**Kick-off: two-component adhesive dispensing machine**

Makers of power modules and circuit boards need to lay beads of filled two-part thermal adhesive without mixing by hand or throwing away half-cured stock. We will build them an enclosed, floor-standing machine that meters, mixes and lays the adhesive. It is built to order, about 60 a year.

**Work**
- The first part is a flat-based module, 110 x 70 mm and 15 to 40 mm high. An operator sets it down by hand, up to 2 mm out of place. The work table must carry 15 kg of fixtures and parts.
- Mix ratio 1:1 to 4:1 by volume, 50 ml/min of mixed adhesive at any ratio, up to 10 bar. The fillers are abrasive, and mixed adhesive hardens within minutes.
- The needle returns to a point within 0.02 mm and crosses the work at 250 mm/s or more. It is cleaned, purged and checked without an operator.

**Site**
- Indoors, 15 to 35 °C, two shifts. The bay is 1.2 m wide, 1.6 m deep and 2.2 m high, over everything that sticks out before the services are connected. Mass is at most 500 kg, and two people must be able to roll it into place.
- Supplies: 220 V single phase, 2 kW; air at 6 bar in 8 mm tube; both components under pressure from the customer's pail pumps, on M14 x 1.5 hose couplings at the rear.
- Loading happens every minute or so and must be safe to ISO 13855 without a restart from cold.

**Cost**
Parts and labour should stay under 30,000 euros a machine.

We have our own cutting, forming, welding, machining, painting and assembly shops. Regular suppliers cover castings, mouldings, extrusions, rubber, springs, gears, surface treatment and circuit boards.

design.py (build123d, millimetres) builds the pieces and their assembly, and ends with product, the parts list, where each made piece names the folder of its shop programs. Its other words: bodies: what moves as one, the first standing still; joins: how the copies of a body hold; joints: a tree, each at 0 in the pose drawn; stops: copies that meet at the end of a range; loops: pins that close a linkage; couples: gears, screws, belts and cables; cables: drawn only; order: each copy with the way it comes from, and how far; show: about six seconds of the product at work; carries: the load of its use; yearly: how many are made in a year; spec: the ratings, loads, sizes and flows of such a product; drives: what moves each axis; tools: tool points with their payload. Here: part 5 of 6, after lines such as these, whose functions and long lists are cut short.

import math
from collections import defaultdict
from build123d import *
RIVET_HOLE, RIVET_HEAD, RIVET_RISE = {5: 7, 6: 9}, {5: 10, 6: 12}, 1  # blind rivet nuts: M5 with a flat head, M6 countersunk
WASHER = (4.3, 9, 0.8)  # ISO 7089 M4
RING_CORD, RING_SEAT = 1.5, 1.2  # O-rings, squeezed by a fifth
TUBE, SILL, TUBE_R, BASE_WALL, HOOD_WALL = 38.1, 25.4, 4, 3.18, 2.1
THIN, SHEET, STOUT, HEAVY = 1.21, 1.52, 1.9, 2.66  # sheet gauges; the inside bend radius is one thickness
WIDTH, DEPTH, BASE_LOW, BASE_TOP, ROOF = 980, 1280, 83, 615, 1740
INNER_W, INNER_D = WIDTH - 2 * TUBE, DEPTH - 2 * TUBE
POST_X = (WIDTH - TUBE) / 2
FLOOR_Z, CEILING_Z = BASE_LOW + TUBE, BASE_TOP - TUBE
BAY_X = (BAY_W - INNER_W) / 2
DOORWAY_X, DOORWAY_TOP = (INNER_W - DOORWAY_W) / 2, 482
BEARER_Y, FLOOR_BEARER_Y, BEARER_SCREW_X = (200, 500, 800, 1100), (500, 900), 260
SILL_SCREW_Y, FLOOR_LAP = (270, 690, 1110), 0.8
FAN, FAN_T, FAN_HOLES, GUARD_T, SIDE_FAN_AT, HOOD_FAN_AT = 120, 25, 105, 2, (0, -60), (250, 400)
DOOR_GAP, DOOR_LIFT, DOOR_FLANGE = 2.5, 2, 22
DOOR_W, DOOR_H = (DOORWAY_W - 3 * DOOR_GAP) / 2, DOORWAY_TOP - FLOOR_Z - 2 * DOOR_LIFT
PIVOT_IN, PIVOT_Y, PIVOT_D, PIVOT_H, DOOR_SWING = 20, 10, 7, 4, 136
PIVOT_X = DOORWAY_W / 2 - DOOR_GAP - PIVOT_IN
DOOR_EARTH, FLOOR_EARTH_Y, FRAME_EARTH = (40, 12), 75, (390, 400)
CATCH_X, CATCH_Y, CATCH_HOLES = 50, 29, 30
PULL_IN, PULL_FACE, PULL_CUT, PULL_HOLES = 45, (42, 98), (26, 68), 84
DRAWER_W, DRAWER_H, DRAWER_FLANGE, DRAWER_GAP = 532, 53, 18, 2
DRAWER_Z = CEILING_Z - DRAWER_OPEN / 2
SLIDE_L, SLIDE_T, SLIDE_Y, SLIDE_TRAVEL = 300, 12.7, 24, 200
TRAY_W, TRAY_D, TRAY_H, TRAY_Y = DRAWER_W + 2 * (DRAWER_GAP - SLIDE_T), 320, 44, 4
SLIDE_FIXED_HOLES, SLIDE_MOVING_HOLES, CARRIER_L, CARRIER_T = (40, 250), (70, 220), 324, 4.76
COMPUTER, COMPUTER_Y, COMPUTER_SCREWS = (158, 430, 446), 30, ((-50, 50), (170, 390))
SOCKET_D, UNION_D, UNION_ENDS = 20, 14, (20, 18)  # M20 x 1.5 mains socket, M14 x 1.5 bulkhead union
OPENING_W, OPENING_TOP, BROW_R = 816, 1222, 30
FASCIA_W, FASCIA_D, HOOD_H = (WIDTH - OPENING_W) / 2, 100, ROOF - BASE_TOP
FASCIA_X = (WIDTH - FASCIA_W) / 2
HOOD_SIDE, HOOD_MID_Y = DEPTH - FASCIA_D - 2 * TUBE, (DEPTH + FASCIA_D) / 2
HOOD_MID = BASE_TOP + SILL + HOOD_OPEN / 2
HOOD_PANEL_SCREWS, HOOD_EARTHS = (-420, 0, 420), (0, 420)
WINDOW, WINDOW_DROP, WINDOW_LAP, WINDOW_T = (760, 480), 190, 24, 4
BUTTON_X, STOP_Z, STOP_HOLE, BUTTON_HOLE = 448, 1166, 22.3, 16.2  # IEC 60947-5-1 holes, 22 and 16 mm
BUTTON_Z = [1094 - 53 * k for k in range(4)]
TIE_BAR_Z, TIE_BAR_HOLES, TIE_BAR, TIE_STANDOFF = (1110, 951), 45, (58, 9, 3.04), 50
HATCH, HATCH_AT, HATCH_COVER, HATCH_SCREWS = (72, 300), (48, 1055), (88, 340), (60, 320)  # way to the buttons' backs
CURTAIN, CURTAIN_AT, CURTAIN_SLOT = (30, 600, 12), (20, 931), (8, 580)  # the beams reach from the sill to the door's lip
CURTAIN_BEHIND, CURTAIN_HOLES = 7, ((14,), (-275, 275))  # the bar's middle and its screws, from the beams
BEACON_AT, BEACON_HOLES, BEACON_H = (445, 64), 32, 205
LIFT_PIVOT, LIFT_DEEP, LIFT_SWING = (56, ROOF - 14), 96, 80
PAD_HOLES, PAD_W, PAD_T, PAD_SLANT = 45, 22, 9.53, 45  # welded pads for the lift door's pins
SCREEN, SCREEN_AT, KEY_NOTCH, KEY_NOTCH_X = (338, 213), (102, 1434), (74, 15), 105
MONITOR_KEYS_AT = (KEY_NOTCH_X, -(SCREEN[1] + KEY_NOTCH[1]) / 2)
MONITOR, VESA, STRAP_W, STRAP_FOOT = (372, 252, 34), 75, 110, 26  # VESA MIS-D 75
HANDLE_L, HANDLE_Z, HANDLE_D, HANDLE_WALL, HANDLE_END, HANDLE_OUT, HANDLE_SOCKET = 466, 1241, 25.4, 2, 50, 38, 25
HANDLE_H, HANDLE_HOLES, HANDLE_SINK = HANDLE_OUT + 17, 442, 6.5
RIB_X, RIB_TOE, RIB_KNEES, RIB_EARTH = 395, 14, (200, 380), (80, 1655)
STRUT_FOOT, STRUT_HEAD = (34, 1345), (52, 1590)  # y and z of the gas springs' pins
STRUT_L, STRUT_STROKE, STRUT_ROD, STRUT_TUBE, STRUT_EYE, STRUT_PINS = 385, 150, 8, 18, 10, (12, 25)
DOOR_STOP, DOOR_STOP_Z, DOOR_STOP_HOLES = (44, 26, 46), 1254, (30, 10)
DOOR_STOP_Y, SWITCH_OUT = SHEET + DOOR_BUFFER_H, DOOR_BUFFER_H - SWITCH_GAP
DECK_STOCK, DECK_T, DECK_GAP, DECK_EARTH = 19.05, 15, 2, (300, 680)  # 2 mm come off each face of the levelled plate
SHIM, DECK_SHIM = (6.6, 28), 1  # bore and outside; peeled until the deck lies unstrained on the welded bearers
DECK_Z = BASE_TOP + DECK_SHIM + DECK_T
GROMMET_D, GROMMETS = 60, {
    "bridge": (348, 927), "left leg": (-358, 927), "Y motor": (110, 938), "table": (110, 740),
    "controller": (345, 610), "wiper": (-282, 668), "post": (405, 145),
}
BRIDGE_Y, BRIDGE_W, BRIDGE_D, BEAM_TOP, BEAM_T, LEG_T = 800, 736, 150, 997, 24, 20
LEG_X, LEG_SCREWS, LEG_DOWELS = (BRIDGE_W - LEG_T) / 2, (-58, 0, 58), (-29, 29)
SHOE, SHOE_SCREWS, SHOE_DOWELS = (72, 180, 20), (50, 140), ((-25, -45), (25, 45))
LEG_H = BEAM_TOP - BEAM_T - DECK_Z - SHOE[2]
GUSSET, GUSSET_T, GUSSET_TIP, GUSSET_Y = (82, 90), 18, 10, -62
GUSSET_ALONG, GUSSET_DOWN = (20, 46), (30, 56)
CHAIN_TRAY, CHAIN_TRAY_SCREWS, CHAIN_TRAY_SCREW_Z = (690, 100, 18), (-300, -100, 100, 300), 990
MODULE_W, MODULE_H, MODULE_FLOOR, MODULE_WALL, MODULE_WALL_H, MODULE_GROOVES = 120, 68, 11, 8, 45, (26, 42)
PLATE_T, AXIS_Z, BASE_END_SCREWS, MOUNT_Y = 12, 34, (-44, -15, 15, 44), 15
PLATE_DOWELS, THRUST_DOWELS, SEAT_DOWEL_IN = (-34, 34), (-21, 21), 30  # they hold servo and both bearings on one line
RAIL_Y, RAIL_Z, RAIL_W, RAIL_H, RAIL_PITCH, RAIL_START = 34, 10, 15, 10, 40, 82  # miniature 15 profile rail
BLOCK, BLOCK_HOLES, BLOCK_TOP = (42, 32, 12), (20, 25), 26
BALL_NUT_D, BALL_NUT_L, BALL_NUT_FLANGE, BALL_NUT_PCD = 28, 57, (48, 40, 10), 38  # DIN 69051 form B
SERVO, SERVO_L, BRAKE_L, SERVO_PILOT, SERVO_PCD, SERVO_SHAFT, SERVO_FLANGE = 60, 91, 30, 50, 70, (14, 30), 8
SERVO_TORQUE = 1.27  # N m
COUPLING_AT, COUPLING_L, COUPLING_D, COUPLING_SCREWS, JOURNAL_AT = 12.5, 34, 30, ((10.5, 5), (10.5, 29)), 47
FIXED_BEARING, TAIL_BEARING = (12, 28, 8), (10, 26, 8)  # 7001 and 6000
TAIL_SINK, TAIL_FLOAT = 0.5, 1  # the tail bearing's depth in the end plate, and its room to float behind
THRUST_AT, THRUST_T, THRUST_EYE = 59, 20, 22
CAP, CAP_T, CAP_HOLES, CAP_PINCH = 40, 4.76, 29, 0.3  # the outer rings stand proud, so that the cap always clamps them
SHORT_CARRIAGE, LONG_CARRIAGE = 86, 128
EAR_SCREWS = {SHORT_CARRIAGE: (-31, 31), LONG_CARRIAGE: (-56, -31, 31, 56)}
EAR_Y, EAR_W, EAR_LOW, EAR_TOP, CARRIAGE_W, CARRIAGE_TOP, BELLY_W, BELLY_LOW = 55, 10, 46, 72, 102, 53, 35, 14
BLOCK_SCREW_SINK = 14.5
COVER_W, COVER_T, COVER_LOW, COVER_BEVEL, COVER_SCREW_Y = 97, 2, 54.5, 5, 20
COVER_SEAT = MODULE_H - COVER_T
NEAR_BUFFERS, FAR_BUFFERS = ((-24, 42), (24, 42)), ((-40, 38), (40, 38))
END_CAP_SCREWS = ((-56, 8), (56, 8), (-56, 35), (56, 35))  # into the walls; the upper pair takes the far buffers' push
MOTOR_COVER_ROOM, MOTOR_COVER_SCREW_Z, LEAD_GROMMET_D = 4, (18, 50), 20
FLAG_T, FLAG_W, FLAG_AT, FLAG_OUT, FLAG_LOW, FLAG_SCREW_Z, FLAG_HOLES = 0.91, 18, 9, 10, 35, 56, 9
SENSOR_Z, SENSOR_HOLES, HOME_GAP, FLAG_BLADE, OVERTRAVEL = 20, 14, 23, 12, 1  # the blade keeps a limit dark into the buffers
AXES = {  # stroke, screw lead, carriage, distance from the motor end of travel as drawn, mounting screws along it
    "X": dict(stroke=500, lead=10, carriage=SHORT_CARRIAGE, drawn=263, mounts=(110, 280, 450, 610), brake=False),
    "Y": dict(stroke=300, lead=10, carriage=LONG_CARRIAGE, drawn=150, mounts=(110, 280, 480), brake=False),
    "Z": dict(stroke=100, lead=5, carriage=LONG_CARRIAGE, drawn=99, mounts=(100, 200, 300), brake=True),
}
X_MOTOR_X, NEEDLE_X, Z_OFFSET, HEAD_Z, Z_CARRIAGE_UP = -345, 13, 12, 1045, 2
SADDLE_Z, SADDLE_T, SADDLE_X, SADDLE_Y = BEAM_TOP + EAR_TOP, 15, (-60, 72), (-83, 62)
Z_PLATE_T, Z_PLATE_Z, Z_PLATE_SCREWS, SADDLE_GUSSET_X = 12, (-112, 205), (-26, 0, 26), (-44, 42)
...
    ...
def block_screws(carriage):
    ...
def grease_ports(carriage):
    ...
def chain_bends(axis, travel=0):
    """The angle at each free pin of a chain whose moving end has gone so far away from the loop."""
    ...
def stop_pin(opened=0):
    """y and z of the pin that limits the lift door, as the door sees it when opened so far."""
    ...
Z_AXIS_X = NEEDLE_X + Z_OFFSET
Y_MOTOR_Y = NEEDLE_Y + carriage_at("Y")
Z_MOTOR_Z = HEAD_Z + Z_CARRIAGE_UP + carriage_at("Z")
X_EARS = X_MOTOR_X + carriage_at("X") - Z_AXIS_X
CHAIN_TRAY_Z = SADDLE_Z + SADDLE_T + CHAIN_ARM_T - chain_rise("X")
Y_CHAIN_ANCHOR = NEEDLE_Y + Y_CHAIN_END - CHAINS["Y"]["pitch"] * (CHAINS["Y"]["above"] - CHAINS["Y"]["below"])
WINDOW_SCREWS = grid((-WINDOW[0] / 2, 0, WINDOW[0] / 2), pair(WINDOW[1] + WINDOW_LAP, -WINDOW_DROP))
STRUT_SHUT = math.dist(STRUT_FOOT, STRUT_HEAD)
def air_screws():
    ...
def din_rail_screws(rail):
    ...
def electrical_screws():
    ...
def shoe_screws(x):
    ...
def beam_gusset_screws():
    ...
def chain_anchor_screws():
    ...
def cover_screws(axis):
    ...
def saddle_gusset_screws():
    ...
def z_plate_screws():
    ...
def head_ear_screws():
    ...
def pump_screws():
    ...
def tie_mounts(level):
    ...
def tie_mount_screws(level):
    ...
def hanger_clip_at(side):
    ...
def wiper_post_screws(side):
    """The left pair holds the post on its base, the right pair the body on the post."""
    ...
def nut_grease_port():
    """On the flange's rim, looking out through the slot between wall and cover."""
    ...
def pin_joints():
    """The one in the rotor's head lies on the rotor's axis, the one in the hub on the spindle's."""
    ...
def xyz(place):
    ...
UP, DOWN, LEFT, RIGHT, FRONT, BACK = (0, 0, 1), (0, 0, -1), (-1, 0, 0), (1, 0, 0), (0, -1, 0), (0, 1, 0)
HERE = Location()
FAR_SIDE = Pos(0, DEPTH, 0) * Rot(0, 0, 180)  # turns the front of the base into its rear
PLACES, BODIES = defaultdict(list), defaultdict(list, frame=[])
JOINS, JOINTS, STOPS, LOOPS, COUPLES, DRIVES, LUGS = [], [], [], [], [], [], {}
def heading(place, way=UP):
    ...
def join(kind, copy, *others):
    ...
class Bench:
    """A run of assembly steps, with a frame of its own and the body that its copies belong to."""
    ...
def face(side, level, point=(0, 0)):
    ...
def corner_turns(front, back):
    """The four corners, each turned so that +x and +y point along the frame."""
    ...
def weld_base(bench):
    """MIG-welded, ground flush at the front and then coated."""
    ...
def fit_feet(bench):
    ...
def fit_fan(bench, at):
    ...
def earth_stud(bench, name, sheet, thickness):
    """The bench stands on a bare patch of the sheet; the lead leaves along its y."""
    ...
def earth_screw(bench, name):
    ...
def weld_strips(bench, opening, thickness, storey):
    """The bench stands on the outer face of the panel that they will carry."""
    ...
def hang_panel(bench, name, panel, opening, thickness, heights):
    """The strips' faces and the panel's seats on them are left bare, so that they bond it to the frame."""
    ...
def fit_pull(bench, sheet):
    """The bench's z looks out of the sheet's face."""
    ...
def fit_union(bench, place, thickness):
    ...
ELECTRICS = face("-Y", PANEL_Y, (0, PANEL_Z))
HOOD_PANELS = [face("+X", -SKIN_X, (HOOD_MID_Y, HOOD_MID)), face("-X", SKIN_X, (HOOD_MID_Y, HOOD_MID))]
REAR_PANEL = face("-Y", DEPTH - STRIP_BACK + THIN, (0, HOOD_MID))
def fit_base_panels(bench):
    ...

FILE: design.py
def fit_electrics(bench):
    panel = bench.aside(ELECTRICS)
    plate, holes = panel.put("Electrical plate"), shifted(grid(*BOARD_HOLES), *BOARD_AT)
    panel.each("Clinch nut M4", on("-Z", -PANEL_T, electrical_screws()), press=[plate])
    standoffs = panel.step([panel.copy("Board standoff", place) for place in on("+Z", -PANEL_T, holes)], DOWN, 30)
    join("press", plate, *standoffs)
    earth_stud(panel.at(Pos(*EARTH_AT)), "electrical plate", plate, PANEL_T)
    for rail, (start, end, height) in DIN_RAILS.items():
        carrier = panel.put(f"{rail} DIN rail", Pos(0, height, 0))
        panel.screws(4, on("+Z", 1, din_rail_screws(rail)), 1, bite=5, button=True)
        for name, (its_rail, xs, *_) in DIN_UNITS.items():
            for x in (xs if isinstance(xs, tuple) else (xs,)) * (its_rail == rail):
                way, travel = (RIGHT, end - x + 80) if rail == "Long" else (LEFT, x - start + 80)
                panel.put(name, Pos(x, height, 0), way, travel, clamp=[carrier])
    panel.put("Duct")
    panel.screws(4, on("+Z", 2, grid(DUCT_SCREWS, [0])), 2, bite=6, button=True)
    panel.put("Line filter", Pos(*FILTER_AT))
    panel.screws(4, on("+Z", 1.5, grid(pair(FILTER_HOLES, FILTER_AT[0]), FILTER_AT[1:])), 1.5, bite=5, button=True)
    panel.put("Interface board", Pos(*BOARD_AT, STANDOFF_H))
    panel.screws(3, on("+Z", STANDOFF_H + BOARD[2], holes), BOARD[2], bite=5, button=True)
    panel.each("Servo drive", on("+Z", 0, grid(DRIVE_X, [DRIVE_Y])))
    panel.screws(4, on("+Z", 4, grid(DRIVE_X, pair(DRIVE_HOLES, DRIVE_Y))), 4, bite=6)
    screws = grid(pair(2 * BEARER_SCREW_X), BEARER_Y[1:2])
    bench.rivet_nuts("Flush", on("-Z", CEILING_Z, screws), "Cross rail")
    bench.take("electrical plate", panel, LEFT, 950)
    bench.screws(6, on("+Z", FLOOR_Z + PANEL_T, screws), PANEL_T, bite=23, button=True)
    for place in on("-Z", CEILING_Z, screws):
        bench.put("Plate shim", place, BACK)
    bench.screws(6, on("-Z", CEILING_Z - PANEL_SHIM - PANEL_T, screws), PANEL_SHIM + PANEL_T, bite=19, button=True)
    bench.put("Mains guard", ELECTRICS, FRONT, 135, [(40, 0, 0), (0, -400, 0)])  # through the front doorway, after wiring
    bench.at(ELECTRICS).screws(4, on("+Z", THIN, grid(*MAINS_GUARD_SCREWS)), THIN, bite=5, button=True)
    bench.put("Valve island", Pos(*VALVES_AT, FLOOR_Z), RIGHT, 500)
    bench.screws(5, on("+Z", FLOOR_Z + 6, grid(pair(VALVE_HOLES, VALVES_AT[0]), VALVES_AT[1:])), 6, bite=4)
    for place in on("+Z", FLOOR_Z, PILOT_SETS_AT):
        bench.put("Pilot regulator", place, UP, 20, [(0, 300, 0)])
        bench.at(place).screws(5, on("+Z", 3, grid(pair(PILOT_SET_HOLES), [0])), 3, bite=7)


def fit_computer(bench):
    computer = bench.at(Pos(BAY_X, COMPUTER_Y, FLOOR_Z))
    computer.unit([("Computer", HERE), ("Computer panel", face("-Y", -4, (5, 127))),
                   *zip(("Computer trim", "Computer key trim"), on("-Y", 0, grid([-55], (128, 314))))], FRONT, 500)
    computer.screws(5, on("-Z", -SHEET, grid(*COMPUTER_SCREWS)), SHEET, bite=7, button=True)


def fit_doors(bench, end):
    middle, pivots = (FLOOR_Z + DOORWAY_TOP) / 2, grid(pair(2 * PIVOT_X, DOORWAY_X), [PIVOT_Y])
    bench.rivet_nuts("Base", on("+Z", FLOOR_Z, pivots), "Door rail")
    bench.rivet_nuts("Base", on("-Z", DOORWAY_TOP, pivots), "Drawer rail")
    for side, hand, pivot in zip((-1, 1), ("left", "right"), pivots):
        name, inward, stud_x = f"{end} {hand} door", Rot(0, 0, 90 * side), pivot[0] - side * DOOR_EARTH[0]
        catch = bench.put("Magnetic catch", Pos(DOORWAY_X + side * CATCH_X, 0, DOORWAY_TOP), FRONT)
        bench.screws(4, on("-Z", DOORWAY_TOP - 3, grid(pair(CATCH_HOLES, DOORWAY_X + side * CATCH_X), [CATCH_Y])), 3, bite=5,
                     button=True)
        earth_stud(bench.at(Pos(stud_x, FLOOR_EARTH_Y, FLOOR_Z) * inward), f"floor at {name}", "Floor-1", SHEET)
        door = bench.aside(body=name)
        skin = door.at(face("+Y", 0, (DOORWAY_X + side * (DOOR_W + DOOR_GAP) / 2, middle)) * Rot(0, 0, 90 + 90 * side))
        leaf = skin.put("Cabinet door")
        fit_pull(skin.at(face("-Z", 0, (PULL_IN - DOOR_W / 2, 0))), leaf)
        earth_stud(door.at(Pos(stud_x, DOOR_EARTH[1], FLOOR_Z + DOOR_LIFT + SHEET) * inward), name, leaf, SHEET)
        bench.put("Door washer", Pos(*pivot, FLOOR_Z + RIVET_RISE), FRONT)
        bench.take(name, door, FRONT)
        seats = on("+Z", FLOOR_Z + RIVET_RISE, [pivot]) + on("-Z", DOORWAY_TOP - RIVET_RISE, [pivot])
        bench.each("Door pivot", seats, then=[(0, 100, 0)])
        bench.screws(5, [place * Pos(0, 0, PIVOT_H) for place in seats], PIVOT_H, bite=16, button=True, then=[(0, 100, 0)])
        bench.joint(name, "hinge", name, (*pivot, middle), (0, 0, side), (0, DOOR_SWING))
        STOPS.append({"joint": name, "at": 0, "between": [leaf, catch]})


def fit_drawer(bench):
    drawer = bench.aside(Pos(DOORWAY_X, 0, DRAWER_Z), "drawer")
    front = drawer.put("Drawer front", face("+Y", 0))
    tray = drawer.put("Drawer tray", Pos(0, TRAY_Y, SHEET - DRAWER_H / 2), BACK, weld=[front])  # spot-welded through the laps
    fit_pull(drawer.at(face("-Y", 0) * Rot(0, 0, 90)), front)
    slides = [bench.at(face(side, x, (SLIDE_Y, DRAWER_Z)) * Rot(0, 0, turn))
              for side, x, turn in zip(("+X", "-X"), pair(TRAY_W + 2 * SLIDE_T, DOORWAY_X), (0, 180))]
    for slide in slides:
        rails = slide.unit([("Slide rail", HERE), ("Slide runner", HERE, "drawer")], UP, 60, [(-400, 0, 0)])
        slide.screws(4, on("+Z", SLIDE_T, grid(SLIDE_FIXED_HOLES, [0])), SLIDE_T, SLIDE_T - 1.2, 5, button=True)
    drawer.put("Keyboard", Pos(0, 145, 2 * SHEET - DRAWER_H / 2), rests=[tray])
    bench.take("drawer", drawer, FRONT, 400)
    for slide in slides:
        slide.at(body="drawer").screws(4, on("+Z", SLIDE_T + SHEET, grid(SLIDE_MOVING_HOLES, [0])), SHEET, bite=5, button=True)
    bench.joint("drawer", "slide", "drawer", (DOORWAY_X, 0, DRAWER_Z), FRONT, (0, SLIDE_TRAVEL))
    STOPS.extend({"joint": "drawer", "at": at, "between": rails} for at in (0, SLIDE_TRAVEL))


def build_module(bench, axis, bed, moving, **more):
    """Builds a module on its seat. Returns the bench of its carriage, with the origin between the ears' dowels."""
    data, name, length, at = AXES[axis], axis.lower(), module_length(axis), carriage_at(axis)
    size, spin = data["carriage"], f"{name} screw"
    centre, rails, ends = (0, AXIS_Z), pair(2 * RAIL_Y), grid(PLATE_DOWELS, [MODULE_FLOOR / 2])
    bench.dowels(on("+Z", 0, grid(seat_dowels(axis), [0])), bed)
    channel = bench.aside()
    channel.dowels(on("-X", PLATE_T, ends) + on("+X", length - PLATE_T, ends)
                   + on("+Z", MODULE_FLOOR, grid([THRUST_AT + THRUST_T / 2], THRUST_DOWELS)), channel.put(f"{axis} module base"))
    bench.take(f"{axis} channel", channel)
    bench.screws(5, on("+Z", MODULE_FLOOR, grid(data["mounts"], pair(2 * MOUNT_Y))), MODULE_FLOOR, True, 10.5)
    bench.each(f"{axis} rail", on("+Z", RAIL_Z, grid([RAIL_START], rails)), 60)
    bench.screws(3, on("+Z", RAIL_Z + RAIL_H, shifted(grid(rail_holes(axis), rails), RAIL_START)), RAIL_H, 4.5, 6.5)
    slide = bench.at(Pos(at, 0, 0), moving)
    for u, y in block_places(size):
        slide.put("Guide block", Pos(u, y, RAIL_Z), RIGHT, length - at - u + 30)

    drive = bench.aside()
    rider = drive.at(Pos(at, 0, 0), moving)
    rider.put("Short carriage" if size == SHORT_CARRIAGE else "Long carriage")
    rider.each("Angled grease nipple", [port * Rot(0, 0, 180 * k) for k, port in enumerate(grease_ports(size))])
    screw, nut = drive.unit([(f"{axis} ball screw", face("+X", 0, centre), spin),
                             (f"{axis} ball nut", face("+X", at + size / 2, centre), moving)], RIGHT, at + size / 2 - 25)
    rider.screws(5, on("+X", size / 2 + BALL_NUT_FLANGE[2], bolt_circle(BALL_NUT_PCD, centre)), BALL_NUT_FLANGE[2], button=True)
    rider.each("Straight grease nipple", [face("+X", size / 2, centre) * nut_grease_port()])
    thrust = bench.aside(Pos(THRUST_AT, 0, 0))
    thrust.put("Thrust block")
    for place in (face("+X", FIXED_BEARING[2], centre), face("+X", 0, centre)):
        thrust.unit([("Thrust bearing outer ring", place), ("Thrust bearing inner ring", place, spin)], LEFT)
    thrust.each("Bearing cap", on("-X", 0, [centre]))
    thrust.screws(4, on("-X", -CAP_T, corners(CAP_HOLES, about=centre)), CAP_T, button=True)
    thrust.each("Short buffer", on("+X", THRUST_T, NEAR_BUFFERS))
    drive.take(f"{axis} thrust block", thrust, LEFT)
    drive.at(body=spin).each("Lock nut", on("-X", THRUST_AT, [centre]), 70)
    bench.take(f"{axis} drive", drive)
    bench.screws(6, on("+Z", COVER_SEAT, grid([THRUST_AT + THRUST_T / 2], rails)), COVER_SEAT - RAIL_Z, 14, 9)
    slide.screws(3, on("+Z", CARRIAGE_TOP, block_screws(size)), CARRIAGE_TOP - BLOCK_TOP, BLOCK_SCREW_SINK, 3.5)

    place = face("+X", length - PLATE_T + TAIL_SINK, centre)
    bench.unit([("Tail bearing outer ring", place), ("Tail bearing inner ring", place, spin)], RIGHT, 30)
    bench.at(body=spin).each("Tail circlip", [place * Pos(0, 0, TAIL_BEARING[2])], snap=[screw])
    tail = bench.aside(Pos(length, 0, 0))
    tail.put("End plate")
    tail.each("Long buffer", on("-X", -PLATE_T, FAR_BUFFERS))
    bench.take(f"{axis} end plate", tail, RIGHT, 40)
    bench.screws(4, on("+X", length, grid(BASE_END_SCREWS, [MODULE_FLOOR / 2])), PLATE_T, True, 8.5)

    bench.put("Motor plate", way=LEFT)
    bench.screws(4, on("-X", 0, grid(BASE_END_SCREWS, [MODULE_FLOOR / 2])), PLATE_T, True, 8.5)
    coupling = bench.at(body=spin).put("Coupling", face("+X", COUPLING_AT, centre), LEFT, clamp=[screw])
    servo = "Brake servo" if data["brake"] else "Servo"
    motor = bench.unit([(servo, face("+X", 0, centre)), (f"{servo} shaft", face("+X", 0, centre), spin)], LEFT, 50)
    join("clamp", coupling, motor[1])
    bench.at(face("+X", COUPLING_AT, centre), spin).screws(3, on("+Y", 3, COUPLING_SCREWS), 3.5, bite=6.5)
    bench.screws(5, on("-X", -SERVO_FLANGE, bolt_circle(SERVO_PCD, centre)), SERVO_FLANGE)
    cover = bench.put("Brake motor cover" if data["brake"] else "Motor cover")
    bench.each("Lead grommet", on("+Y", MODULE_W / 2, grid(servo_plugs(SERVO_L + BRAKE_L * data["brake"]), [AXIS_Z])), snap=[cover])
    for side, level in zip(("-Y", "+Y"), pair(MODULE_W)):
        bench.screws(3, on(side, level, grid([PLATE_T / 2], MOTOR_COVER_SCREW_Z)), SHEET, bite=6.5, button=True)

    bench.each("Photo sensor", on("-Y", -MODULE_W / 2, grid(sensor_places(axis), [SENSOR_Z])))
    bench.screws(3, on("-Y", -MODULE_W / 2 - 2.5, [(u, SENSOR_Z) for p in sensor_places(axis) for u in pair(SENSOR_HOLES, p)]), 2.5,
                 bite=5.5)
    slide.put("Sensor flag", face("-Y", -MODULE_W / 2, (FLAG_AT - size / 2, FLAG_SCREW_Z)), LEFT, 8, [(0, 0, 50)])
    slide.screws(3, on("-Y", -MODULE_W / 2 - FLAG_T, grid(pair(FLAG_HOLES, FLAG_AT - size / 2), [FLAG_SCREW_Z])), FLAG_T,
                 button=True)
    bench.put(f"{axis} module cover")
    bench.screws(3, on("+Z", MODULE_H, cover_screws(axis)), COVER_T, button=True)
    bench.put("End cap", Pos(length, 0, 0), RIGHT, 30)
    bench.screws(4, on("+X", length + SHEET, END_CAP_SCREWS), SHEET + PLATE_T, bite=12, button=True)

    bench.joint(name, "slide", moving, (at, *centre), RIGHT, (-data["drawn"], data["stroke"] - data["drawn"]), **more)
    bench.joint(spin, "hinge", spin, (THRUST_AT, *centre), RIGHT)
    COUPLES.append({"follows": spin, "drive": name, "ratio": -360 / data["lead"], "between": [screw, nut], "unit": True})
    force = round(2 * math.pi * 0.9 * SERVO_TORQUE * 1000 / data["lead"])
    DRIVES.append({"joint": name, "by": motor, "rated": force, "peak": 3 * force, "speed": min(300, 50 * data["lead"]),
                   "brake": data["brake"]})
    ears = slide.at(Pos(0, 0, EAR_TOP))
    ears.dowels(on("+Z", 0, grid([0], pair(2 * EAR_Y))), next(c for c in BODIES[moving] if "carriage" in c))
    return ears


def lay_chain(bench, axis, moving):
    """Lays a chain whose loop lies toward +x; the origin is the middle of the anchor link. Returns each link's body and middle."""
    c = CHAINS[axis]
    along, place = Pos(c["pitch"], 0, 0), Pos(-c["pitch"] / 2, 0, 0)
    parts = [(f"{axis} chain anchor", place, bench.body)]
    for k, bend in enumerate(chain_bends(axis), 1):
        name, place = f"{axis.lower()} chain {k}", place * along * Rot(0, -bend, 0)
        limp = dict(limits=(-bend - CHAIN_PLAY, c["bend"] + CHAIN_PLAY - bend), limp=True) if k > 1 else {}
        bench.at(place, parts[-1][2]).joint(name, "hinge", name, (0, 0, 0), FRONT, **limp)
        parts.append((f"{axis} chain link", place, name))
    parts.append((f"{axis} chain end", place * along, moving))
    LOOPS.append({"between": [name, moving], "at": xyz(bench.frame * place * along), "axis": heading(bench.frame, FRONT)})
    bench.unit(parts[:1])
    bench.screws(4, on("+Z", c["wall"] - c["height"] / 2, grid([0], pair(c["holes"]))), c["wall"] + CHAIN_FOOT, button=True)
    bench.steps.extend({"put": [bench.copy(*part)], "in_place": "opened"} for part in parts[1:])  # each springs over the pins before it
    return [(body, bench.frame * place * Pos(c["pitch"] / 2, 0, 0)) for _, place, body in parts]

def erect_bridge(bench):
    bridge = bench.aside(Pos(0, BRIDGE_Y, 0))
    under, foot = BEAM_TOP - BEAM_T, DECK_Z + SHOE[2]
    bridge.put("Bridge beam", Pos(0, 0, BEAM_TOP))
    for side, name in ((-1, "left"), (1, "right")):
        leg = bridge.aside(Pos(side * LEG_X, 0, foot))
        upright = leg.put("Bridge leg", Rot(0, 0, 90 - 90 * side))
        leg.dowels(on("+Z", LEG_H, grid([0], LEG_DOWELS)) + on("-Z", 0, grid([0], LEG_DOWELS)), upright)
        leg.put("Bridge shoe", Pos(0, 0, -SHOE[2]), DOWN)
        leg.screws(8, on("-Z", -SHOE[2], grid([0], LEG_SCREWS)), SHOE[2], True)
        leg.put("Gusset", Location(Plane((-side * LEG_T / 2, GUSSET_Y, LEG_H), (-side, 0, 0), (0, -side, 0))), (-side, 0, 0))
        leg.screws(6, on("+X" if side > 0 else "-X", side * LEG_T / 2, [(GUSSET_Y, LEG_H - z) for z in GUSSET_DOWN]), LEG_T, True)
        bridge.take(f"{name} leg", leg, DOWN)
    bridge.screws(8, on("+Z", BEAM_TOP, grid(pair(2 * LEG_X), LEG_SCREWS)), BEAM_TOP - under, True)
    bridge.screws(6, on("+Z", BEAM_TOP, beam_gusset_screws()), BEAM_T, True, 12.5)
    tray = bridge.aside(Pos(0, BRIDGE_D / 2, CHAIN_TRAY_Z))
    sheet = tray.put("Chain tray")
    tray.each("Clinch nut M4", on("-Z", -STOUT, chain_anchor_screws()), press=[sheet])
    bridge.take("chain tray", tray, BACK)
    bridge.screws(4, on("+Y", BRIDGE_D / 2 + STOUT, grid(CHAIN_TRAY_SCREWS, [CHAIN_TRAY_SCREW_Z])), STOUT, bite=8.2, button=True)
    bench.dowels(on("+Z", DECK_Z, [p for x in pair(2 * LEG_X) for p in shifted(SHOE_DOWELS, x, BRIDGE_Y)]), "Deck-1")
    bench.take("bridge", bridge)
    bench.screws(8, on("+Z", foot, shoe_screws(-LEG_X) + shoe_screws(LEG_X)), SHOE[2], True)


def fit_table(bench):
    """The bench stands under the table's middle."""
    top = bench.at(Pos(0, 0, TABLE[2]))
    table = bench.aside()
    table.put("Table")
    table.each("Vacuum elbow 10", [face("+Z", TABLE[2], VACUUM_PORT) * Rot(0, 0, 180)])
    table.each("Vacuum elbow 6", [face("-Z", 0, VACUUM_PORT) * Rot(0, 0, 180)])
    bench.take("table", table)
    top.screws(5, on("+Z", 0, grid(pair(2 * EAR_Y), EAR_SCREWS[LONG_CARRIAGE])), TABLE[2], True)
    top.screws(4, on("+Z", 0, grid(pair(CHAINS["Y"]["holes"], Y_CHAIN_X), [Y_CHAIN_END])), TABLE[2], True, 8.5)
    top.put("Nest", Pos(NEST_X, 0, 0))
    top.screws(6, on("+Z", NEST[2], grid(*NEST_SCREWS)), NEST[2], 20)
    top.each("Vacuum fitting", on("+X", NEST_X + NEST[0] / 2, [(0, NEST_PORT_Z)]))
    top.each("Sensing fitting", on("-X", NEST_X - NEST[0] / 2, [(0, NEST_PORT_Z)]))
    stand = top.at(Pos(STAND_X, STAND_Y, 0))
    stand.put("Sensor stand")
    stand.screws(6, on("+Z", STAND_T, grid(*STAND_SCREWS)), STAND_T, button=True)
    stand.put("Needle sensor", Pos(0, 0, STAND[1]))
    stand.screws(4, on("-Y", -STAND_T, grid(pair(NEEDLE_SENSOR_HOLES), [STAND[1] - 12])), STAND_T, button=True)


def fit_saddle(bench):
    bench.put("Saddle")
    for x in SADDLE_GUSSET_X:
        bench.put("Gusset", face("+X", x, (SADDLE_Y[0], SADDLE_T)))
    bench.screws(6, on("-Z", 0, saddle_gusset_screws()), SADDLE_T, True)
    bench.put("Z plate", Pos(0, SADDLE_Y[0], 0), FRONT)
    bench.screws(6, on("-Y", SADDLE_Y[0] - Z_PLATE_T, z_plate_screws()), Z_PLATE_T, True)


def fit_hose_bracket(bench):
    bracket = bench.aside(Pos(0, SADDLE_Y[0], MAST_Z))
    sheet = bracket.put("Hose bracket")
    bracket.each("Grommet", on("+Z", 0, [MAST_WINDOW_AT]), snap=[sheet])
    for place in on("+Z", 0, MAST_UNIONS):
        fit_union(bracket, place, HEAVY)
    bracket.each(f"Swivel hose end {FEED_HOSE}", on("+Z", UNION_ENDS[1] - HOSE_END_THREAD, MAST_UNIONS))
    bench.take("hose bracket", bracket)
    bench.screws(5, on("+Y", SADDLE_Y[0] + HEAVY, MAST_SCREWS), HEAVY, button=True)


def build_pump(bench, name):
    """The bench stands under the pump, its x toward the inlet."""
    top, width = PUMP_H + BEARING_HOUSING_H, PUMP_BEARING[2]
    shaft = bench.aside(Pos(0, 0, SPINDLE_Z), name)
    spindle = shaft.put("Pump spindle")
    for place in (Pos(0, 0, -width), Pos(0, 0, -2 * width)):
        shaft.unit([("Pump bearing inner ring", place), ("Pump bearing outer ring", place, bench.body)], DOWN)
    shaft.each("Spindle circlip", on("-Z", -2 * width), 50, snap=[spindle])
    drive = bench.aside(Pos(0, 0, top))
    drive.put("Motor flange")
    motor = drive.unit([("Pump motor", face("-Z", MOTOR_FLANGE_H)), ("Pump motor shaft", face("-Z", MOTOR_FLANGE_H), name)])
    drive.screws(3, on("-Z", 0, bolt_circle(GEAR_MOTOR_PCD)), MOTOR_FLANGE_H, 6)
    drive.take(f"{name} spindle", shaft, DOWN)
    drive.at(body=name).each("Set screw M4x4", on("+X", 7, [(0, KEY_Z)]))
    drive.put("Bearing housing", Pos(0, 0, -BEARING_HOUSING_H), DOWN)
    drive.screws(4, on("-Z", -BEARING_HOUSING_H, grid([0], pair(2 * FLANGE_SCREW_Y))), BEARING_HOUSING_H, True, 6.5)
    drive.put("Shaft seal", Pos(0, 0, -BEARING_HOUSING_H - PILOT_H), DOWN,
              press=[f"Bearing housing-{len(PLACES['Bearing housing'])}"])
    bench.put("Pump housing")
    bench.put("O-ring 23", Pos(0, 0, PUMP_H - PILOT_H - RING_SEAT / 2))
    bench.take(f"{name} drive", drive)
    bench.screws(3, on("+Z", top, corners(CORNER_SCREWS)), BEARING_HOUSING_H, True)
    bench.unit([("Pump stator", HERE), ("Pump rotor", HERE, name), ("Pump hub", HERE, name),
                ("Coupling rod", pin_joints()[0] * Rot(0, -ROD_SLANT, 0), name),
                *[("Joint pin", at * face("+Y", 0.1 - JOINT_HEAD / 2), name) for at in pin_joints()],
                *[("Joint sleeve", at, name) for at in pin_joints()]], DOWN)
    bench.put("O-ring 23", Pos(0, 0, RING_SEAT / 2), DOWN)
    bench.at(body=name).each("Set screw M3x3", on("+X", 5.5, [(0, INLET_Z)]))  # through the inlet port
    bench.each("Inlet elbow", on("+X", PUMP / 2, [(0, INLET_Z)]))
    bench.joint(name, "hinge", name, (0, 0, SPINDLE_Z), UP)
    DRIVES.append({"joint": name, "by": motor, "rated": 1.5, "peak": 3, "speed": 660, "brake": False})


def fit_clip(bench, lead):
    bench.put(f"P clip {lead}", travel=10)
    bench.screws(4, on("+Z", 2), 2, bite=4.5, button=True)


def build_head(bench):
    plate = bench.at(Pos(0, HEAD_FACE, 0))
    carrier = plate.aside()
    carrier.put("Head plate")
    for side, name in ((-1, "Left"), (1, "Right")):
        carrier.put(f"{name} hanger", Pos(0, HEAD_T + HANGER_T / 2, 0) * Rot(0, 0, 90 - 90 * side), BACK)
    carrier.screws(4, on("+Y", HEAD_T + HANGER_T, symmetric(HANGER_SCREWS)), HANGER_T, bite=HEAD_T)
    plate.take("head plate", carrier, FRONT)
    plate.screws(5, on("-Y", 0, head_ear_screws()), HEAD_T, True)
    bench.put("Pump plate", Pos(0, PUMP / 2, 0), FRONT)
    bench.screws(5, on("-Y", PUMP / 2, grid(*PUMP_PLATE_SCREWS)), PUMP_PLATE_T, True)

    valve = bench.aside()
    valve.put("Manifold")
    valve.each("Pressure sensor", on("-X", -MANIFOLD_W / 2, [(0, CROSS_Z)]) + on("+X", MANIFOLD_W / 2, [(0, CROSS_Z)]))
    valve.each("O-ring 12", on("+Z", -RING_SEAT / 2, grid(pair(2 * PUMP_X), [0])))
    for side, name in ((-1, "pump A"), (1, "pump B")):
        pump = valve.aside(Pos(side * PUMP_X, 0, 0) * Rot(0, 0, 90 - 90 * side))
        build_pump(pump, name)
        valve.take(name, pump)
    valve.screws(4, on("-Z", -MANIFOLD_H, corners(2 * PUMP_X, 2 * PUMP_FOOT_Y)), MANIFOLD_H, MANIFOLD_SINK)
    valve.each("O-ring 8", on("-Z", RING_SEAT / 2 - MANIFOLD_H, grid(pair(2 * PASSAGE_X), [0])))
    valve.put("Outlet", Pos(0, 0, -MANIFOLD_H), DOWN)
    valve.screws(4, on("-Z", -MANIFOLD_H - OUTLET_T, grid(pair(2 * OUTLET_SCREW_X), [0])), OUTLET_T, True)
    valve.put("Mixer", Pos(0, 0, MIXER_Z), DOWN)
    valve.put("Mixer nut", Pos(0, 0, MIXER_Z - BELL[1] - MIXER_NUT_FLOOR), DOWN, 180)
    valve.put("Needle", Pos(0, 0, MIXER_Z - MIXER_L), DOWN)
    bench.take("metering valve", valve, FRONT)
    bench.screws(4, on("-Y", -PUMP / 2, pump_screws()), PUMP, bite=14)
    bench.screws(4, on("-Y", -PUMP / 2, grid([0], MANIFOLD_SCREW_Z)), PUMP, True, 9)
    bench.put("Mixer guide", Pos(0, 0, TONGUE_LOW), DOWN)
    bench.screws(4, on("-Y", HEAD_FACE - GUIDE_T, grid(*GUIDE_SCREWS)), GUIDE_T)
    bench.put("Ball plunger", Pos(0, 0, TONGUE_LOW) * face("-X", NEEDLE_D / 2 + 0.05, PLUNGER_AT), RIGHT, 20)

    optics = bench.at(Pos(CAMERA_X, 0, 0))
    optics.put("Camera plate", Pos(0, CAMERA_FACE, 0), LEFT)
    optics.screws(4, on("-Y", CAMERA_FACE, grid(*CAMERA_PLATE_SCREWS)), CAMERA_PLATE_T, bite=10)
    optics.each("Tie mount", tie_mounts(CAMERA_FACE))
    optics.screws(3, tie_mount_screws(CAMERA_FACE - TIE_MOUNT[2]), TIE_MOUNT[2], button=True)
    camera = optics.aside(Pos(0, 0, CAMERA_Z))
    camera.put("Camera")
    camera.put("Lens", way=DOWN)
    camera.put("Camera mount", way=BACK)
    camera.screws(3, on("+Y", CAMERA_FACE, shifted(grid(*CAMERA_SCREWS), 0, -CAMERA_Z)), CAMERA_FACE - CAMERA[0] / 2, True, 5)
    optics.take("camera", camera, LEFT)
    optics.screws(3, on("-Y", CAMERA_FACE - CAMERA_MOUNT[2], grid(*CAMERA_MOUNT_SCREWS)), CAMERA_MOUNT[2], bite=4)
    light = optics.aside(Pos(0, 0, LIGHT_Z))
    light.put("Ring light")
    light.put("Light bracket")
    light.screws(3, on("+Z", STOUT, grid(pair(LIGHT_HOLES), [0])), STOUT, button=True)
    optics.take("ring light", light, LEFT)
    optics.screws(3, on("-Y", CAMERA_FACE - STOUT, grid(*LIGHT_SCREWS)), STOUT, bite=6.2)
    optics.put("Height sensor", Pos(LASER_AT[0], CAMERA_FACE, LASER_AT[1]), FRONT)
    optics.screws(3, on("-Y", CAMERA_FACE - LASER[1], LASER_SCREWS), LASER[1])

    for side, name in ((-1, "Left"), (1, "Right")):
        regulator = plate.at(face("-Y", HEAD_T, (side * REGULATOR_X, REGULATOR_Z)))
        regulator.put("Regulator")
        regulator.put("Regulator gauge", Pos(0, PILOT_PORT[1], REGULATOR_BODY - 2))
        for hose, port in zip((FEED_HOSE, PUMP_HOSE), on("+Y", REGULATOR_BLOCK[2] / 2, grid([0], FEED_PORTS))):
            regulator.each(f"Stud hose end {hose}", [port])
        regulator.screws(4, on("+Z", REGULATOR_BLOCK[1], grid(pair(REGULATOR_HOLES), [0])), REGULATOR_BLOCK[1], True)
        x, z = hanger_clip_at(name)
        clip = plate.at(face("-Y", HEAD_T, (side * x, z)) * Rot(0, 0, 90))
        fit_clip(clip, 4)
    for lead, x, z in LEAD_CLIPS.values():
        fit_clip(plate.at(face("-Y", 0, (x + CLIP_REACH, z)) * Rot(0, 0, 180)), lead)


def fit_scale(bench):
    scale, low = bench.aside(), SCALE_BASE[2]
    high = low + CELL[2] + PAN[2]
    scale.put("Scale base")
    scale.each("Scale stop", on("+Z", low, corners(*SCALE_STOPS)))
    scale.each("Set screw M4x12", on("+Z", low + CELL[2] - SCALE_STOP_GAP, corners(*SCALE_STOPS)))  # overload stops
    scale.put("Weighing cell", Pos(0, 0, low))
    scale.screws(4, on("-Z", 0, CELL_FIXED), low, True)
    bench.take("scale", scale)
    bench.screws(5, on("+Z", low, corners(*SCALE_SCREWS, about=(SCALE_BASE_X, 0))), low, bite=11)
    bench.put("Scale pan", Pos(0, 0, low + CELL[2]))
    bench.screws(4, on("+Z", high, CELL_LIVE), PAN[2])
    holder = bench.put("Cup holder", Pos(0, 0, high))
    bench.screws(4, on("+Z", high + HOLDER_FLOOR, grid([0], pair(HOLDER_HOLES))), HOLDER_FLOOR, True, 5.5)
    bench.put("Purge cup", Pos(0, 0, high + HOLDER_FLOOR), rests=[holder])


def fit_wiper(bench):
    wiper, low = bench.aside(), WIPER_BASE[2]
    wiper.put("Wiper post", Pos(0, 0, low))
    housing = wiper.put("Wiper body", Pos(0, 0, low + WIPER_POST[2]))
    wiper.screws(4, on("-Z", low, wiper_post_screws(1)), WIPER_POST[2], WIPER_SINK, 12)
    wiper.put("Wiper base", way=DOWN)
    wiper.screws(4, on("-Z", 0, wiper_post_screws(-1)), low, True)
    wiper.put("Drip tray", Pos(DRIP_TRAY_X, 0, low + DRIP_TRAY_Z), RIGHT)
    wiper.screws(4, on("-X", -WIPER_POST[0] / 2, grid(pair(DRIP_ARM / 2), [low + DRIP_TRAY_Z])), WIPER_POST[0], True)
    bench.take("wiper stand", wiper)
    bench.screws(5, on("+Z", low, corners(*WIPER_SCREWS, about=(WIPER_BASE_X, 0))), low)
    body = bench.at(Pos(0, 0, low + WIPER_POST[2]))
    winder = body.at(face("-Y", WIPER_WALL - WIPER_BODY[1] / 2, SPOOL_AT))
    motor = winder.unit([("Wiper motor", HERE), ("Wiper motor shaft", HERE, "tape spool")], DOWN)
    winder.screws(3, on("+Z", WIPER_WALL, grid(pair(WIPER_MOTOR_HOLES), [0])), WIPER_WALL, True)
    spool = winder.at(Pos(0, 0, WIPER_WALL + SPOOL_PLAY), "tape spool")
    spool.put("Take up spool")
    spool.each("Set screw M3x5", on("+X", 6.5, [(0, SPOOL_HUB / 2)]))
    front = body.at(Pos(0, -WIPER_BODY[1] / 2, 0))
    front.dowels(on("-Y", 0, SPOOL_COVER_DOWELS), housing)
    magnet = front.put("Cover magnet", face("+Y", 0, SPOOL_MAGNET_AT), FRONT, press=[housing])
    lid = front.aside()
    cover = lid.put("Spool cover", Pos(0, -SPOOL_COVER_T / 2, 0))
    lid.put("Cover magnet", face("-Y", 0, SPOOL_MAGNET_AT), BACK, press=[cover], magnet=[magnet])
    lid.each("Cover knob", on("-Y", -SPOOL_COVER_T, [KNOB_AT]))
    lid.screws(4, on("-Y", -SPOOL_COVER_T - KNOB[1], [KNOB_AT]), KNOB[1], 2, button=True)
    front.take("spool cover", lid, FRONT)
    winder.joint("tape spool", "hinge", "tape spool", (0, 0, 0), UP)
    DRIVES.append({"joint": "tape spool", "by": motor, "rated": 0.3, "peak": 0.6, "speed": 180, "brake": False})
    top = bench.at(Pos(0, 0, WIPER_TOP))
    plate = top.put("Wiper plate")
    top.each("Tape post", on("+Z", 0, TAPE_POSTS), press=[plate])  # m6 pins, set with retaining compound
    top.screws(4, on("+Z", WIPER_PLATE_T, WIPER_PLATE_SCREWS), WIPER_PLATE_T, bite=12, button=True)
    gripper, jaws = top.at(Pos(GRIPPER_X, GRIPPER_Y, 0)), (("right jaw", HERE), ("left jaw", Rot(0, 0, 180)))
    case, *fingers = gripper.unit([("Gripper", HERE), *[("Gripper finger", turn, name) for name, turn in jaws]], DOWN, 25,
                                  [(0, -80, 0)])
    gripper.screws(3, on("+Z", WIPER_PLATE_T, corners(*GRIPPER_HOLES)), WIPER_PLATE_T, button=True)
    for (name, turn), finger, reach in zip(jaws, fingers, pair(GRIPPER_Y)):
        jaw = gripper.at(turn * Pos(FINGER_X + FINGER_T / 2, 0, WIPER_PLATE_T + JAW_LIFT), name)
        jaw.put("Wiper jaw", Pos(0, reach, 0))
        jaw.screws(3, on("+X", JAW_PAD + JAW[0], [(0, 8 - JAW_LIFT)]), JAW_PAD + JAW[0], JAW_SINK)
        gripper.at(turn).joint(name, "slide", name, (FINGER_X, 0, 0), LEFT, (0, JAW_TRAVEL))
        DRIVES.append({"joint": name, "by": [case, finger], "rated": 17, "peak": 17, "speed": 50, "brake": False})
    reel = top.at(Pos(REEL_X, 0, WIPER_PLATE_T))
    reel.put("Reel washer")
    reel.put("Reel pin")
    reel.at(Pos(0, 0, REEL_RISER), "tape reel").unit([("Tape reel", HERE), ("Tape roll", Pos(0, 0, 2))])
    reel.put("Washer M4", Pos(0, 0, REEL_PIN[1]))
    reel.screws(4, on("+Z", REEL_PIN[1] + WASHER[2]), REEL_PIN[1] + WASHER[2], bite=WIPER_PLATE_T)
    reel.joint("tape reel", "hinge", "tape reel", (0, 0, REEL_RISER), UP)
    # the ratio is that of a full reel and an empty spool
    COUPLES.append({"follows": "tape reel", "drive": "tape spool", "ratio": SPOOL_CORE / ROLL_D, "cable": True})


def fit_controller(bench):
    case, rear = bench.aside(), Pos(0, CONTROLLER[1], 0)
    case.unit([("Pump controller", HERE), ("Controller screen", face("-Y", 2, (-24, 53))), ("Controller knob", face("-Y", 2, (74, 50)))])
    case.put("Controller bracket", rear, BACK)
    case.at(rear).screws(4, on("+Y", STOUT, grid(*CONTROLLER_SCREWS)), STOUT, button=True)
    bench.take("pump controller", case)
    bench.at(rear).screws(5, on("+Z", STOUT, grid(*CONTROLLER_FOOT_SCREWS)), STOUT)


def weld_hood(bench):
    """The frame is MIG-welded; the sheet posts and the roof are stitched to it."""
    front, back, high, low = FASCIA_D + TUBE / 2, DEPTH - TUBE / 2, ROOF - THIN - TUBE / 2, BASE_TOP + SILL / 2
    turns = [turn * Pos(0, 0, BASE_TOP + (HOOD_H - THIN) / 2) for turn in corner_turns(front, back)]
    beam = bench.put("Hood cross rail", Pos(0, front, high))
    rears, tops, cheeks = [], [beam], []
    for side, name, near, far in ((-1, "Left", turns[0], turns[3]), (1, "Right", turns[1], turns[2])):
        out = (side, 0, 0)
        post = bench.put("Hood post", near, out, weld=[beam])
        tops.append(bench.put("Hood side rail", Pos(side * POST_X, HOOD_MID_Y, high) * Rot(0, 0, 90), out, weld=[post]))
        sill = bench.put("Side sill", Pos(side * POST_X, HOOD_MID_Y, low), out, weld=[post])
        rears.append(bench.put("Hood post", far, out, weld=[tops[-1], sill]))
        outer = bench.put("Hatch cheek" if side > 0 else "Outer cheek", Pos(side * (WIDTH - STOUT) / 2, 0, ROOF), FRONT, weld=[post])
        if side > 0:
            bench.each("Clinch nut M3", on("-X", WIDTH / 2 - STOUT, corners(*HATCH_SCREWS, about=HATCH_AT)), press=[outer])
        fascia = bench.put(f"{name} fascia", Pos(side * FASCIA_X, 0, ROOF), FRONT, 150, weld=[outer, post])
        cheeks.append(bench.put("Inner cheek", Pos(side * (OPENING_W + STOUT) / 2, 0, ROOF), (-side, 0, 0), weld=[fascia, beam]))
        bench.put("Door stop", door_stop_place(side), FRONT, weld=cheeks[-1:])
        pads = [facing_in(side, OPENING_W / 2, LIFT_PIVOT) * Rot(0, 0, side * PAD_SLANT),
                facing_in(side, OPENING_W / 2, STRUT_FOOT)]
        bench.each("Pin pad", pads, weld=cheeks[-1:])
    tops.append(bench.put("Hood cross rail", Pos(0, back, high), BACK, weld=rears))
    bench.put("Rear sill", Pos(0, back, low), BACK, weld=rears)
    bench.put("Front sill", Pos(0, TUBE / 2, low), FRONT, weld=cheeks)
    bench.put("Roof", Pos(0, FASCIA_D, ROOF - THIN), weld=tops)
    for place in HOOD_PANELS:
        weld_strips(bench.at(place), HOOD_SIDE, THIN, "Hood")
    weld_strips(bench.at(REAR_PANEL), INNER_W, THIN, "Hood")


def facing_in(side, reach, point):
    """A place so far to one side, whose z looks toward the cabinet's middle."""
    return face("-X" if side > 0 else "+X", side * reach, point)


def door_stop_place(side):
    return Pos(side * OPENING_W / 2, DOOR_STOP_Y, DOOR_STOP_Z) * Rot(0, 90 + 90 * side, 0)


def fit_controls(bench):
    for name, out, level, turn in zip(("sender", "receiver"), ("-X", "+X"), pair(OPENING_W + 2 * STOUT), (180, 0)):
        place = face(out, level, CURTAIN_AT) * Rot(0, 0, turn)
        bench.put(f"Curtain {name}", place, BACK, 150)
        bench.at(place).screws(4, on("-Z", -STOUT, grid(*CURTAIN_HOLES)), STOUT, button=True)
    hatch = [(80, 0, 0)]
    for z in TIE_BAR_Z:
        bar = bench.aside(face("+Y", SHEET + TIE_STANDOFF, (BUTTON_X, z)))
        name = bar.put("Tie bar")
        bar.each("Tie standoff", on("-Z", 0, grid(pair(TIE_BAR_HOLES), [0])))
        bench.take(f"tie bar {name[-1]}", bar, BACK, 20, hatch)
    bench.screws(3, on("-Y", 0, grid(pair(TIE_BAR_HOLES, BUTTON_X), TIE_BAR_Z)), SHEET, bite=5, button=True)
    bench.each("Stop disc", on("-Y", 0, [(BUTTON_X, STOP_Z)]))
    bench.each("Stop button", on("-Y", -2, [(BUTTON_X, STOP_Z)]))
    bench.put("Stop contacts", face("+Y", SHEET, (BUTTON_X, STOP_Z)), BACK, 25, hatch)
    bench.each("Push button", on("-Y", 0, grid([BUTTON_X], BUTTON_Z)), 40)
    for z in BUTTON_Z:
        bench.put("Button nut", face("+Y", SHEET, (BUTTON_X, z)), BACK, 30, hatch)
    cover = bench.at(face("+X", WIDTH / 2, HATCH_AT))
    cover.put("Hatch cover")
    cover.screws(3, on("+Z", THIN, corners(*HATCH_SCREWS)), THIN, bite=5, button=True)
    beacon = bench.at(Pos(*BEACON_AT, ROOF))
    beacon.unit([("Beacon base", HERE), ("Beacon lens", Pos(0, 0, 106)), ("Beacon cap", Pos(0, 0, BEACON_H - 7))])
    beacon.screws(4, on("-Z", -SHEET, grid(pair(BEACON_HOLES), [0])), SHEET, button=True)


def hang_lift_door(bench):
    body = "lift door"
    door = bench.aside(body=body)
    skin = door.put("Lift door", Pos(0, 0, ROOF))
    ribs = [door.put("Door rib", Pos(x, 0, ROOF), BACK, 120, weld=[skin]) for x in pair(2 * RIB_X + STOUT)]
    door.put("Monitor strap", face("+Y", SHEET, SCREEN_AT), BACK, weld=[skin])
    for side, rib in zip((-1, 1), ribs):
        door.each("Pin pad", [facing_in(side, RIB_X, STRUT_HEAD) * Rot(0, 0, 180)], weld=[rib])
    earth_stud(door.at(facing_in(-1, RIB_X, RIB_EARTH) * Rot(0, 0, -90)), body, ribs[0], STOUT)
    door.each("Pivot bush", on("-X", -RIB_X - STOUT, [LIFT_PIVOT]) + on("+X", RIB_X + STOUT, [LIFT_PIVOT]))
    monitor = door.at(face("-Y", SHEET, SCREEN_AT))
    monitor.unit([("Monitor", HERE), ("Monitor screen", Pos(0, 5, -2)), ("Monitor keys", Pos(*MONITOR_KEYS_AT, -1))], LEFT, 260,
                 [(0, 0, -120)])
    monitor.screws(4, on("-Z", -MONITOR[2] - SHEET, corners(VESA)), SHEET, button=True)
    handle = door.aside(face("-Y", 0, (0, HANDLE_Z)))
    handle.put("Handle bar", Pos(0, 0, HANDLE_OUT))
    for turn in (0, 180):
        handle.at(Rot(0, 0, turn)).put("Handle end", Pos((HANDLE_L - HANDLE_END) / 2, 0, 0), RIGHT)
    door.take("handle", handle, FRONT)
    door.screws(6, on("-Y", -HANDLE_H, grid(pair(HANDLE_HOLES), [HANDLE_Z])), HANDLE_H + SHEET, HANDLE_SINK)
    door.each("Stiff nut M6", on("+Y", SHEET, grid(pair(HANDLE_HOLES), [HANDLE_Z])))

    for side in (-1, 1):
        stop = bench.at(door_stop_place(side))
        (buffer,) = stop.each("Door buffer", on("-Y", 0, [DOOR_STOP_HOLES]))
        stop.each("Stiff nut M6", on("+Y", HEAVY, [DOOR_STOP_HOLES]))
    stop.put("Door switch", face("-Y", 0, (DOOR_STOP_HOLES[0], -DOOR_STOP_HOLES[1])), BACK)
    bench.take(body, door, FRONT, 150)
    for at in (LIFT_PIVOT, stop_pin()):
        limits = bench.each("Short door pin", [facing_in(side, OPENING_W / 2 - PAD_T, at) for side in (-1, 1)], 40, [(0, 30, -60)])
    slope = math.degrees(math.atan2(STRUT_HEAD[0] - STRUT_FOOT[0], STRUT_HEAD[1] - STRUT_FOOT[1]))
    for side, hand in ((-1, "left"), (1, "right")):
        x, tube_body, rod_body = side * (RIB_X - PAD_T - STRUT_PINS[0] + STRUT_EYE / 2), f"{hand} strut", f"{hand} strut rod"
        head, foot = Pos(x, *STRUT_HEAD) * Rot(180 - slope, 0, 0), Pos(x, *STRUT_FOOT) * Rot(-slope, 0, 0)
        pins = (("Short", bench.at(body=body), facing_in(side, RIB_X - PAD_T, STRUT_HEAD)),
                ("Long", bench, facing_in(side, OPENING_W / 2 - PAD_T, STRUT_FOOT)))
        for size, owner, place in pins:
            owner.each(f"{size} strut spacer", [place])
        strut = bench.unit([("Gas spring tube", head, tube_body), ("Gas spring rod", foot, rod_body)], BACK)
        for size, owner, place in pins:
            owner.each(f"{size} door pin", [place], 40)
        bench.at(head, body).joint(tube_body, "hinge", tube_body, (0, 0, 0), RIGHT)
        bench.at(head, tube_body).joint(rod_body, "slide", rod_body, (0, 0, STRUT_STROKE), UP,
                                        (STRUT_L - STRUT_STROKE - STRUT_SHUT, STRUT_L - STRUT_SHUT))
        LOOPS.append({"between": [rod_body, "frame"], "at": xyz(foot), "axis": RIGHT})
    # the push of the two gas springs, not a brake, keeps the door open and, past their dead centre, shut
    bench.joint(body, "hinge", body, (0, *LIFT_PIVOT), LEFT, (0, LIFT_SWING), holds_by=strut)
    STOPS.extend([{"joint": body, "at": 0, "between": [skin, buffer]},
                  {"joint": body, "at": LIFT_SWING, "between": [ribs[0], limits[0]]}])


def build_hood(bench):
    weld_hood(bench)
    for name, side, z, turn in (("hood", 1, HOOD_EARTHS[0], 180), ("hood at lift door", -1, HOOD_EARTHS[1], 0)):
        place = facing_in(side, INNER_W / 2, (FASCIA_D + TUBE / 2, HOOD_MID + z))
        bench.rivet_nuts("Hood", [place], "Hood post")
        earth_screw(bench.at(place * Pos(0, 0, RIVET_RISE) * Rot(0, 0, turn)), name)
    fit_controls(bench)
    hang_lift_door(bench)


def fit_hood_panels(bench):
    """They go on last, and come off from outside for work behind the bridge."""
    for name, place in zip(("left", "right"), HOOD_PANELS):
        panel = bench.aside(place)
        panel.put("Hood side panel")
        panel.put("Side window", Pos(0, -WINDOW_DROP, THIN))
        panel.screws(4, on("-Z", 0, WINDOW_SCREWS), THIN + WINDOW_T, bite=5, button=True)
        panel.each("Flange nut M4", on("+Z", THIN + WINDOW_T, WINDOW_SCREWS))
        hang_panel(bench.at(place), f"{name} hood panel", panel, HOOD_SIDE, THIN, HOOD_PANEL_SCREWS)
    panel = bench.aside(REAR_PANEL)
    panel.put("Hood rear panel")
    fit_fan(panel, HOOD_FAN_AT)
    hang_panel(bench.at(REAR_PANEL), "rear hood panel", panel, INNER_W, THIN, HOOD_PANEL_SCREWS)


X_MODULE = Pos(X_MOTOR_X, BRIDGE_Y, BEAM_TOP)
Y_MODULE = Pos(0, Y_MOTOR_Y, DECK_Z) * Rot(0, 0, -90)
Z_MODULE = Location(Plane((Z_AXIS_X, BRIDGE_Y + SADDLE_Y[0] - Z_PLATE_T, Z_MOTOR_Z), DOWN, FRONT))
SADDLE, HEAD, WIPER = Pos(Z_AXIS_X, BRIDGE_Y, SADDLE_Z), Pos(NEEDLE_X, NEEDLE_Y, HEAD_Z), Pos(WIPER_X, NEEDLE_Y, DECK_Z)
RAISED = -AXES["Z"]["drawn"]  # x counts to the right, y toward the operator, z downward

# Every screw of the modules, the saddle and the head, every set screw and every pivot goes in with medium thread locker.
shop = Bench()
base = shop.aside()
weld_base(base)
base.each("Clinch nut M5", on("-Z", FLOOR_Z - SHEET, air_screws()), press=["Floor-1"])
base.rivet_nuts("Flush", on("+Z", BASE_TOP, grid(pair(2 * BEARER_SCREW_X), BEARER_Y)), "Cross rail")

base.rivet_nuts("Flush", on("+Z", BASE_TOP, grid(pair(2 * POST_X), SILL_SCREW_Y)), "Side rail")
earth_stud(base.at(Pos(*FRAME_EARTH, FLOOR_Z)), "frame", "Floor-1", SHEET)
fit_feet(base)
fit_electrics(base)
fit_drawer(base)
fit_base_panels(base)
fit_computer(base)
fit_doors(base, "front")
fit_doors(base.at(FAR_SIDE), "rear")
shop.take("base", base)

shop.each("Deck shim", on("+Z", BASE_TOP, grid(pair(2 * BEARER_SCREW_X), BEARER_Y)))
slab = shop.aside(Pos(0, 0, BASE_TOP + DECK_SHIM))
deck = slab.put("Deck")
earth_screw(slab.at(face("-Z", 0, DECK_EARTH)), "deck")
shop.take("deck", slab)
shop.each("Deck screw", on("+Z", DECK_Z, grid(pair(2 * BEARER_SCREW_X), BEARER_Y)))
shop.each("Grommet", on("+Z", DECK_Z, GROMMETS.values()), press=[deck])
build_module(shop.at(Y_MODULE), "Y", deck, "table")
fit_scale(shop.at(Pos(SCALE_X, NEEDLE_Y, DECK_Z)))
fit_wiper(shop.at(WIPER))
y_chain = lay_chain(shop.at(Pos(Y_CHAIN_X, Y_CHAIN_ANCHOR, DECK_Z + CHAIN_FOOT + CHAINS["Y"]["height"] / 2) * Rot(0, 0, -90)), "Y",
                    "table")
fit_table(shop.at(Pos(0, NEEDLE_Y, TABLE_Z), "table"))
erect_bridge(shop)
build_module(shop.at(X_MODULE), "X", "Bridge beam-1", "saddle", after={"z": RAISED})
ram = shop.aside(body="saddle")
fit_saddle(ram.at(SADDLE))
fit_hose_bracket(ram.at(SADDLE))
build_module(ram.at(Z_MODULE), "Z", "Z plate-1", "head")
build_head(ram.at(HEAD, "head"))
shop.take("Z axis", ram, UP, 400)
shop.at(SADDLE, "saddle").screws(5, on("+Z", SADDLE_T, shifted(grid(EAR_SCREWS[SHORT_CARRIAGE], pair(2 * EAR_Y)), X_EARS)),
                                 SADDLE_T, 8)
x_chain = lay_chain(shop.at(Pos(Z_AXIS_X, X_CHAIN_Y, CHAIN_TRAY_Z + CHAIN_FOOT + CHAINS["X"]["height"] / 2) * Rot(0, 0, 180)), "X",
                    "saddle")
shop.at(SADDLE, "saddle").put("Chain arm", Pos(0, 0, SADDLE_T), RIGHT, 150)
shop.at(SADDLE, "saddle").screws(5, on("+Z", SADDLE_T + CHAIN_ARM_T, grid([0], CHAIN_ARM_SCREW_Y)), CHAIN_ARM_T, bite=11)
shop.at(x_chain[-1][1], "saddle").screws(4, on("-Z", CHAINS["X"]["height"] / 2 - CHAINS["X"]["wall"],
                                               grid([0], pair(CHAINS["X"]["holes"]))),
                                         CHAINS["X"]["wall"] + CHAINS["X"]["foot"], button=True)
fit_controller(shop.at(Pos(*CONTROLLER_AT, DECK_Z)))
hood = shop.aside()
build_hood(hood)
shop.take("hood", hood, UP, 900)
for hand in (-1, 1):
    shop.screws(6, on("+Z", BASE_TOP + SILL, grid([hand * POST_X], SILL_SCREW_Y)), SILL, SILL - HOOD_WALL, 14, then=[(80 * hand, 0, 0)])
fit_hood_panels(shop)


# ==== Cables and hoses
CABLES = []
BEND = 3.1  # bend radius, in diameters
BLACK_LEAD, GREY_LEAD, BLUE_LEAD, EARTH_LEAD, AIR_TUBE = "black rubber", "light grey plastic", "#1d3fa8 plastic", "#7fb71e plastic", "black plastic"
LOOM_Z, LOOM_Y = CEILING_Z - 30, PANEL_Y + 62  # the looms are tied under the bearers; cable ties are not drawn


def run(points, frame=HERE, body="frame"):
    """A stretch of cable on one body, by its corners."""
    return body, [(frame * Pos(*p)).position for p in points]


def cable(d, finish, *stretches):
    """Joins the stretches and rounds their corners. A stretch is a run, or (body, place) where a chain link carries the cable."""
    merged, through = [], []
    for body, points in stretches:
        if merged and merged[-1][0] == body and isinstance(points, list) and isinstance(merged[-1][1], list):
            points = merged.pop()[1] + points
        merged.append((body, points))
    for body, points in merged:
        if isinstance(points, Location):
            marks = [(points.position, heading(points, RIGHT))]
        else:
            ways = [(b - a).normalized() for a, b in zip(points, points[1:])]
            marks = [(points[0], ways[0])]
            for corner, a, b in zip(points[1:], ways, ways[1:]):
                lead = max(BEND * d * math.tan(math.radians(a.get_angle(b) / 2)), 0.5)
                marks += [(corner - a * lead, a), (corner + b * lead, b)]
            marks.append((points[-1], ways[-1]))
        through += [[body, [round(v, 2) for v in at], [round(v, 4) for v in way]] for at, way in marks]
    CABLES.append({"d": d, "finish": finish, "through": through})


def back(stretch):
    return stretch[0], stretch[1][::-1]


def terminal(name, x, z=24):
    """From a unit on the electrical plate through a slot into the duct."""
    if name in DIN_UNITS:
        level, height = DIN_RAILS[DIN_UNITS[name][0]][2], DIN_UNITS[name][3]
    else:
        level, height = {"Drive": (DRIVE_Y, DRIVE[1]), "Filter": (FILTER_AT[1], 58), "Earth": (EARTH_AT[1], 34)}[name]
    edge = level - math.copysign(height / 2, level)
    slot = DUCT_PITCH * math.floor(x / DUCT_PITCH)
    rise = [(x, edge, 2.8), (x, edge * 0.8, 2.8), (x, edge * 0.45, z)] if name == "Earth" else [(slot, edge, z)]
    return run([*rise, (slot, 0, z)], ELECTRICS)


def board_plug(name):
    (x, y), = shifted([BOARD_PLUGS.get(name, BOARD_HEADER)], *BOARD_AT)
    z = y / 2.5
    return run([(x, y, STANDOFF_H + BOARD[2]), (x, y, z), (DUCT_PITCH * round(x / DUCT_PITCH), 0, z)], ELECTRICS)


def out_of_duct(start, x):
    """From a terminal along the duct and out through one of its windows."""
    local = (ELECTRICS.inverse() * Pos(start[1][-1])).position
    return start, run([(x, 0, local.Z), (x, 0, PANEL_Y - LOOM_Y)], ELECTRICS)
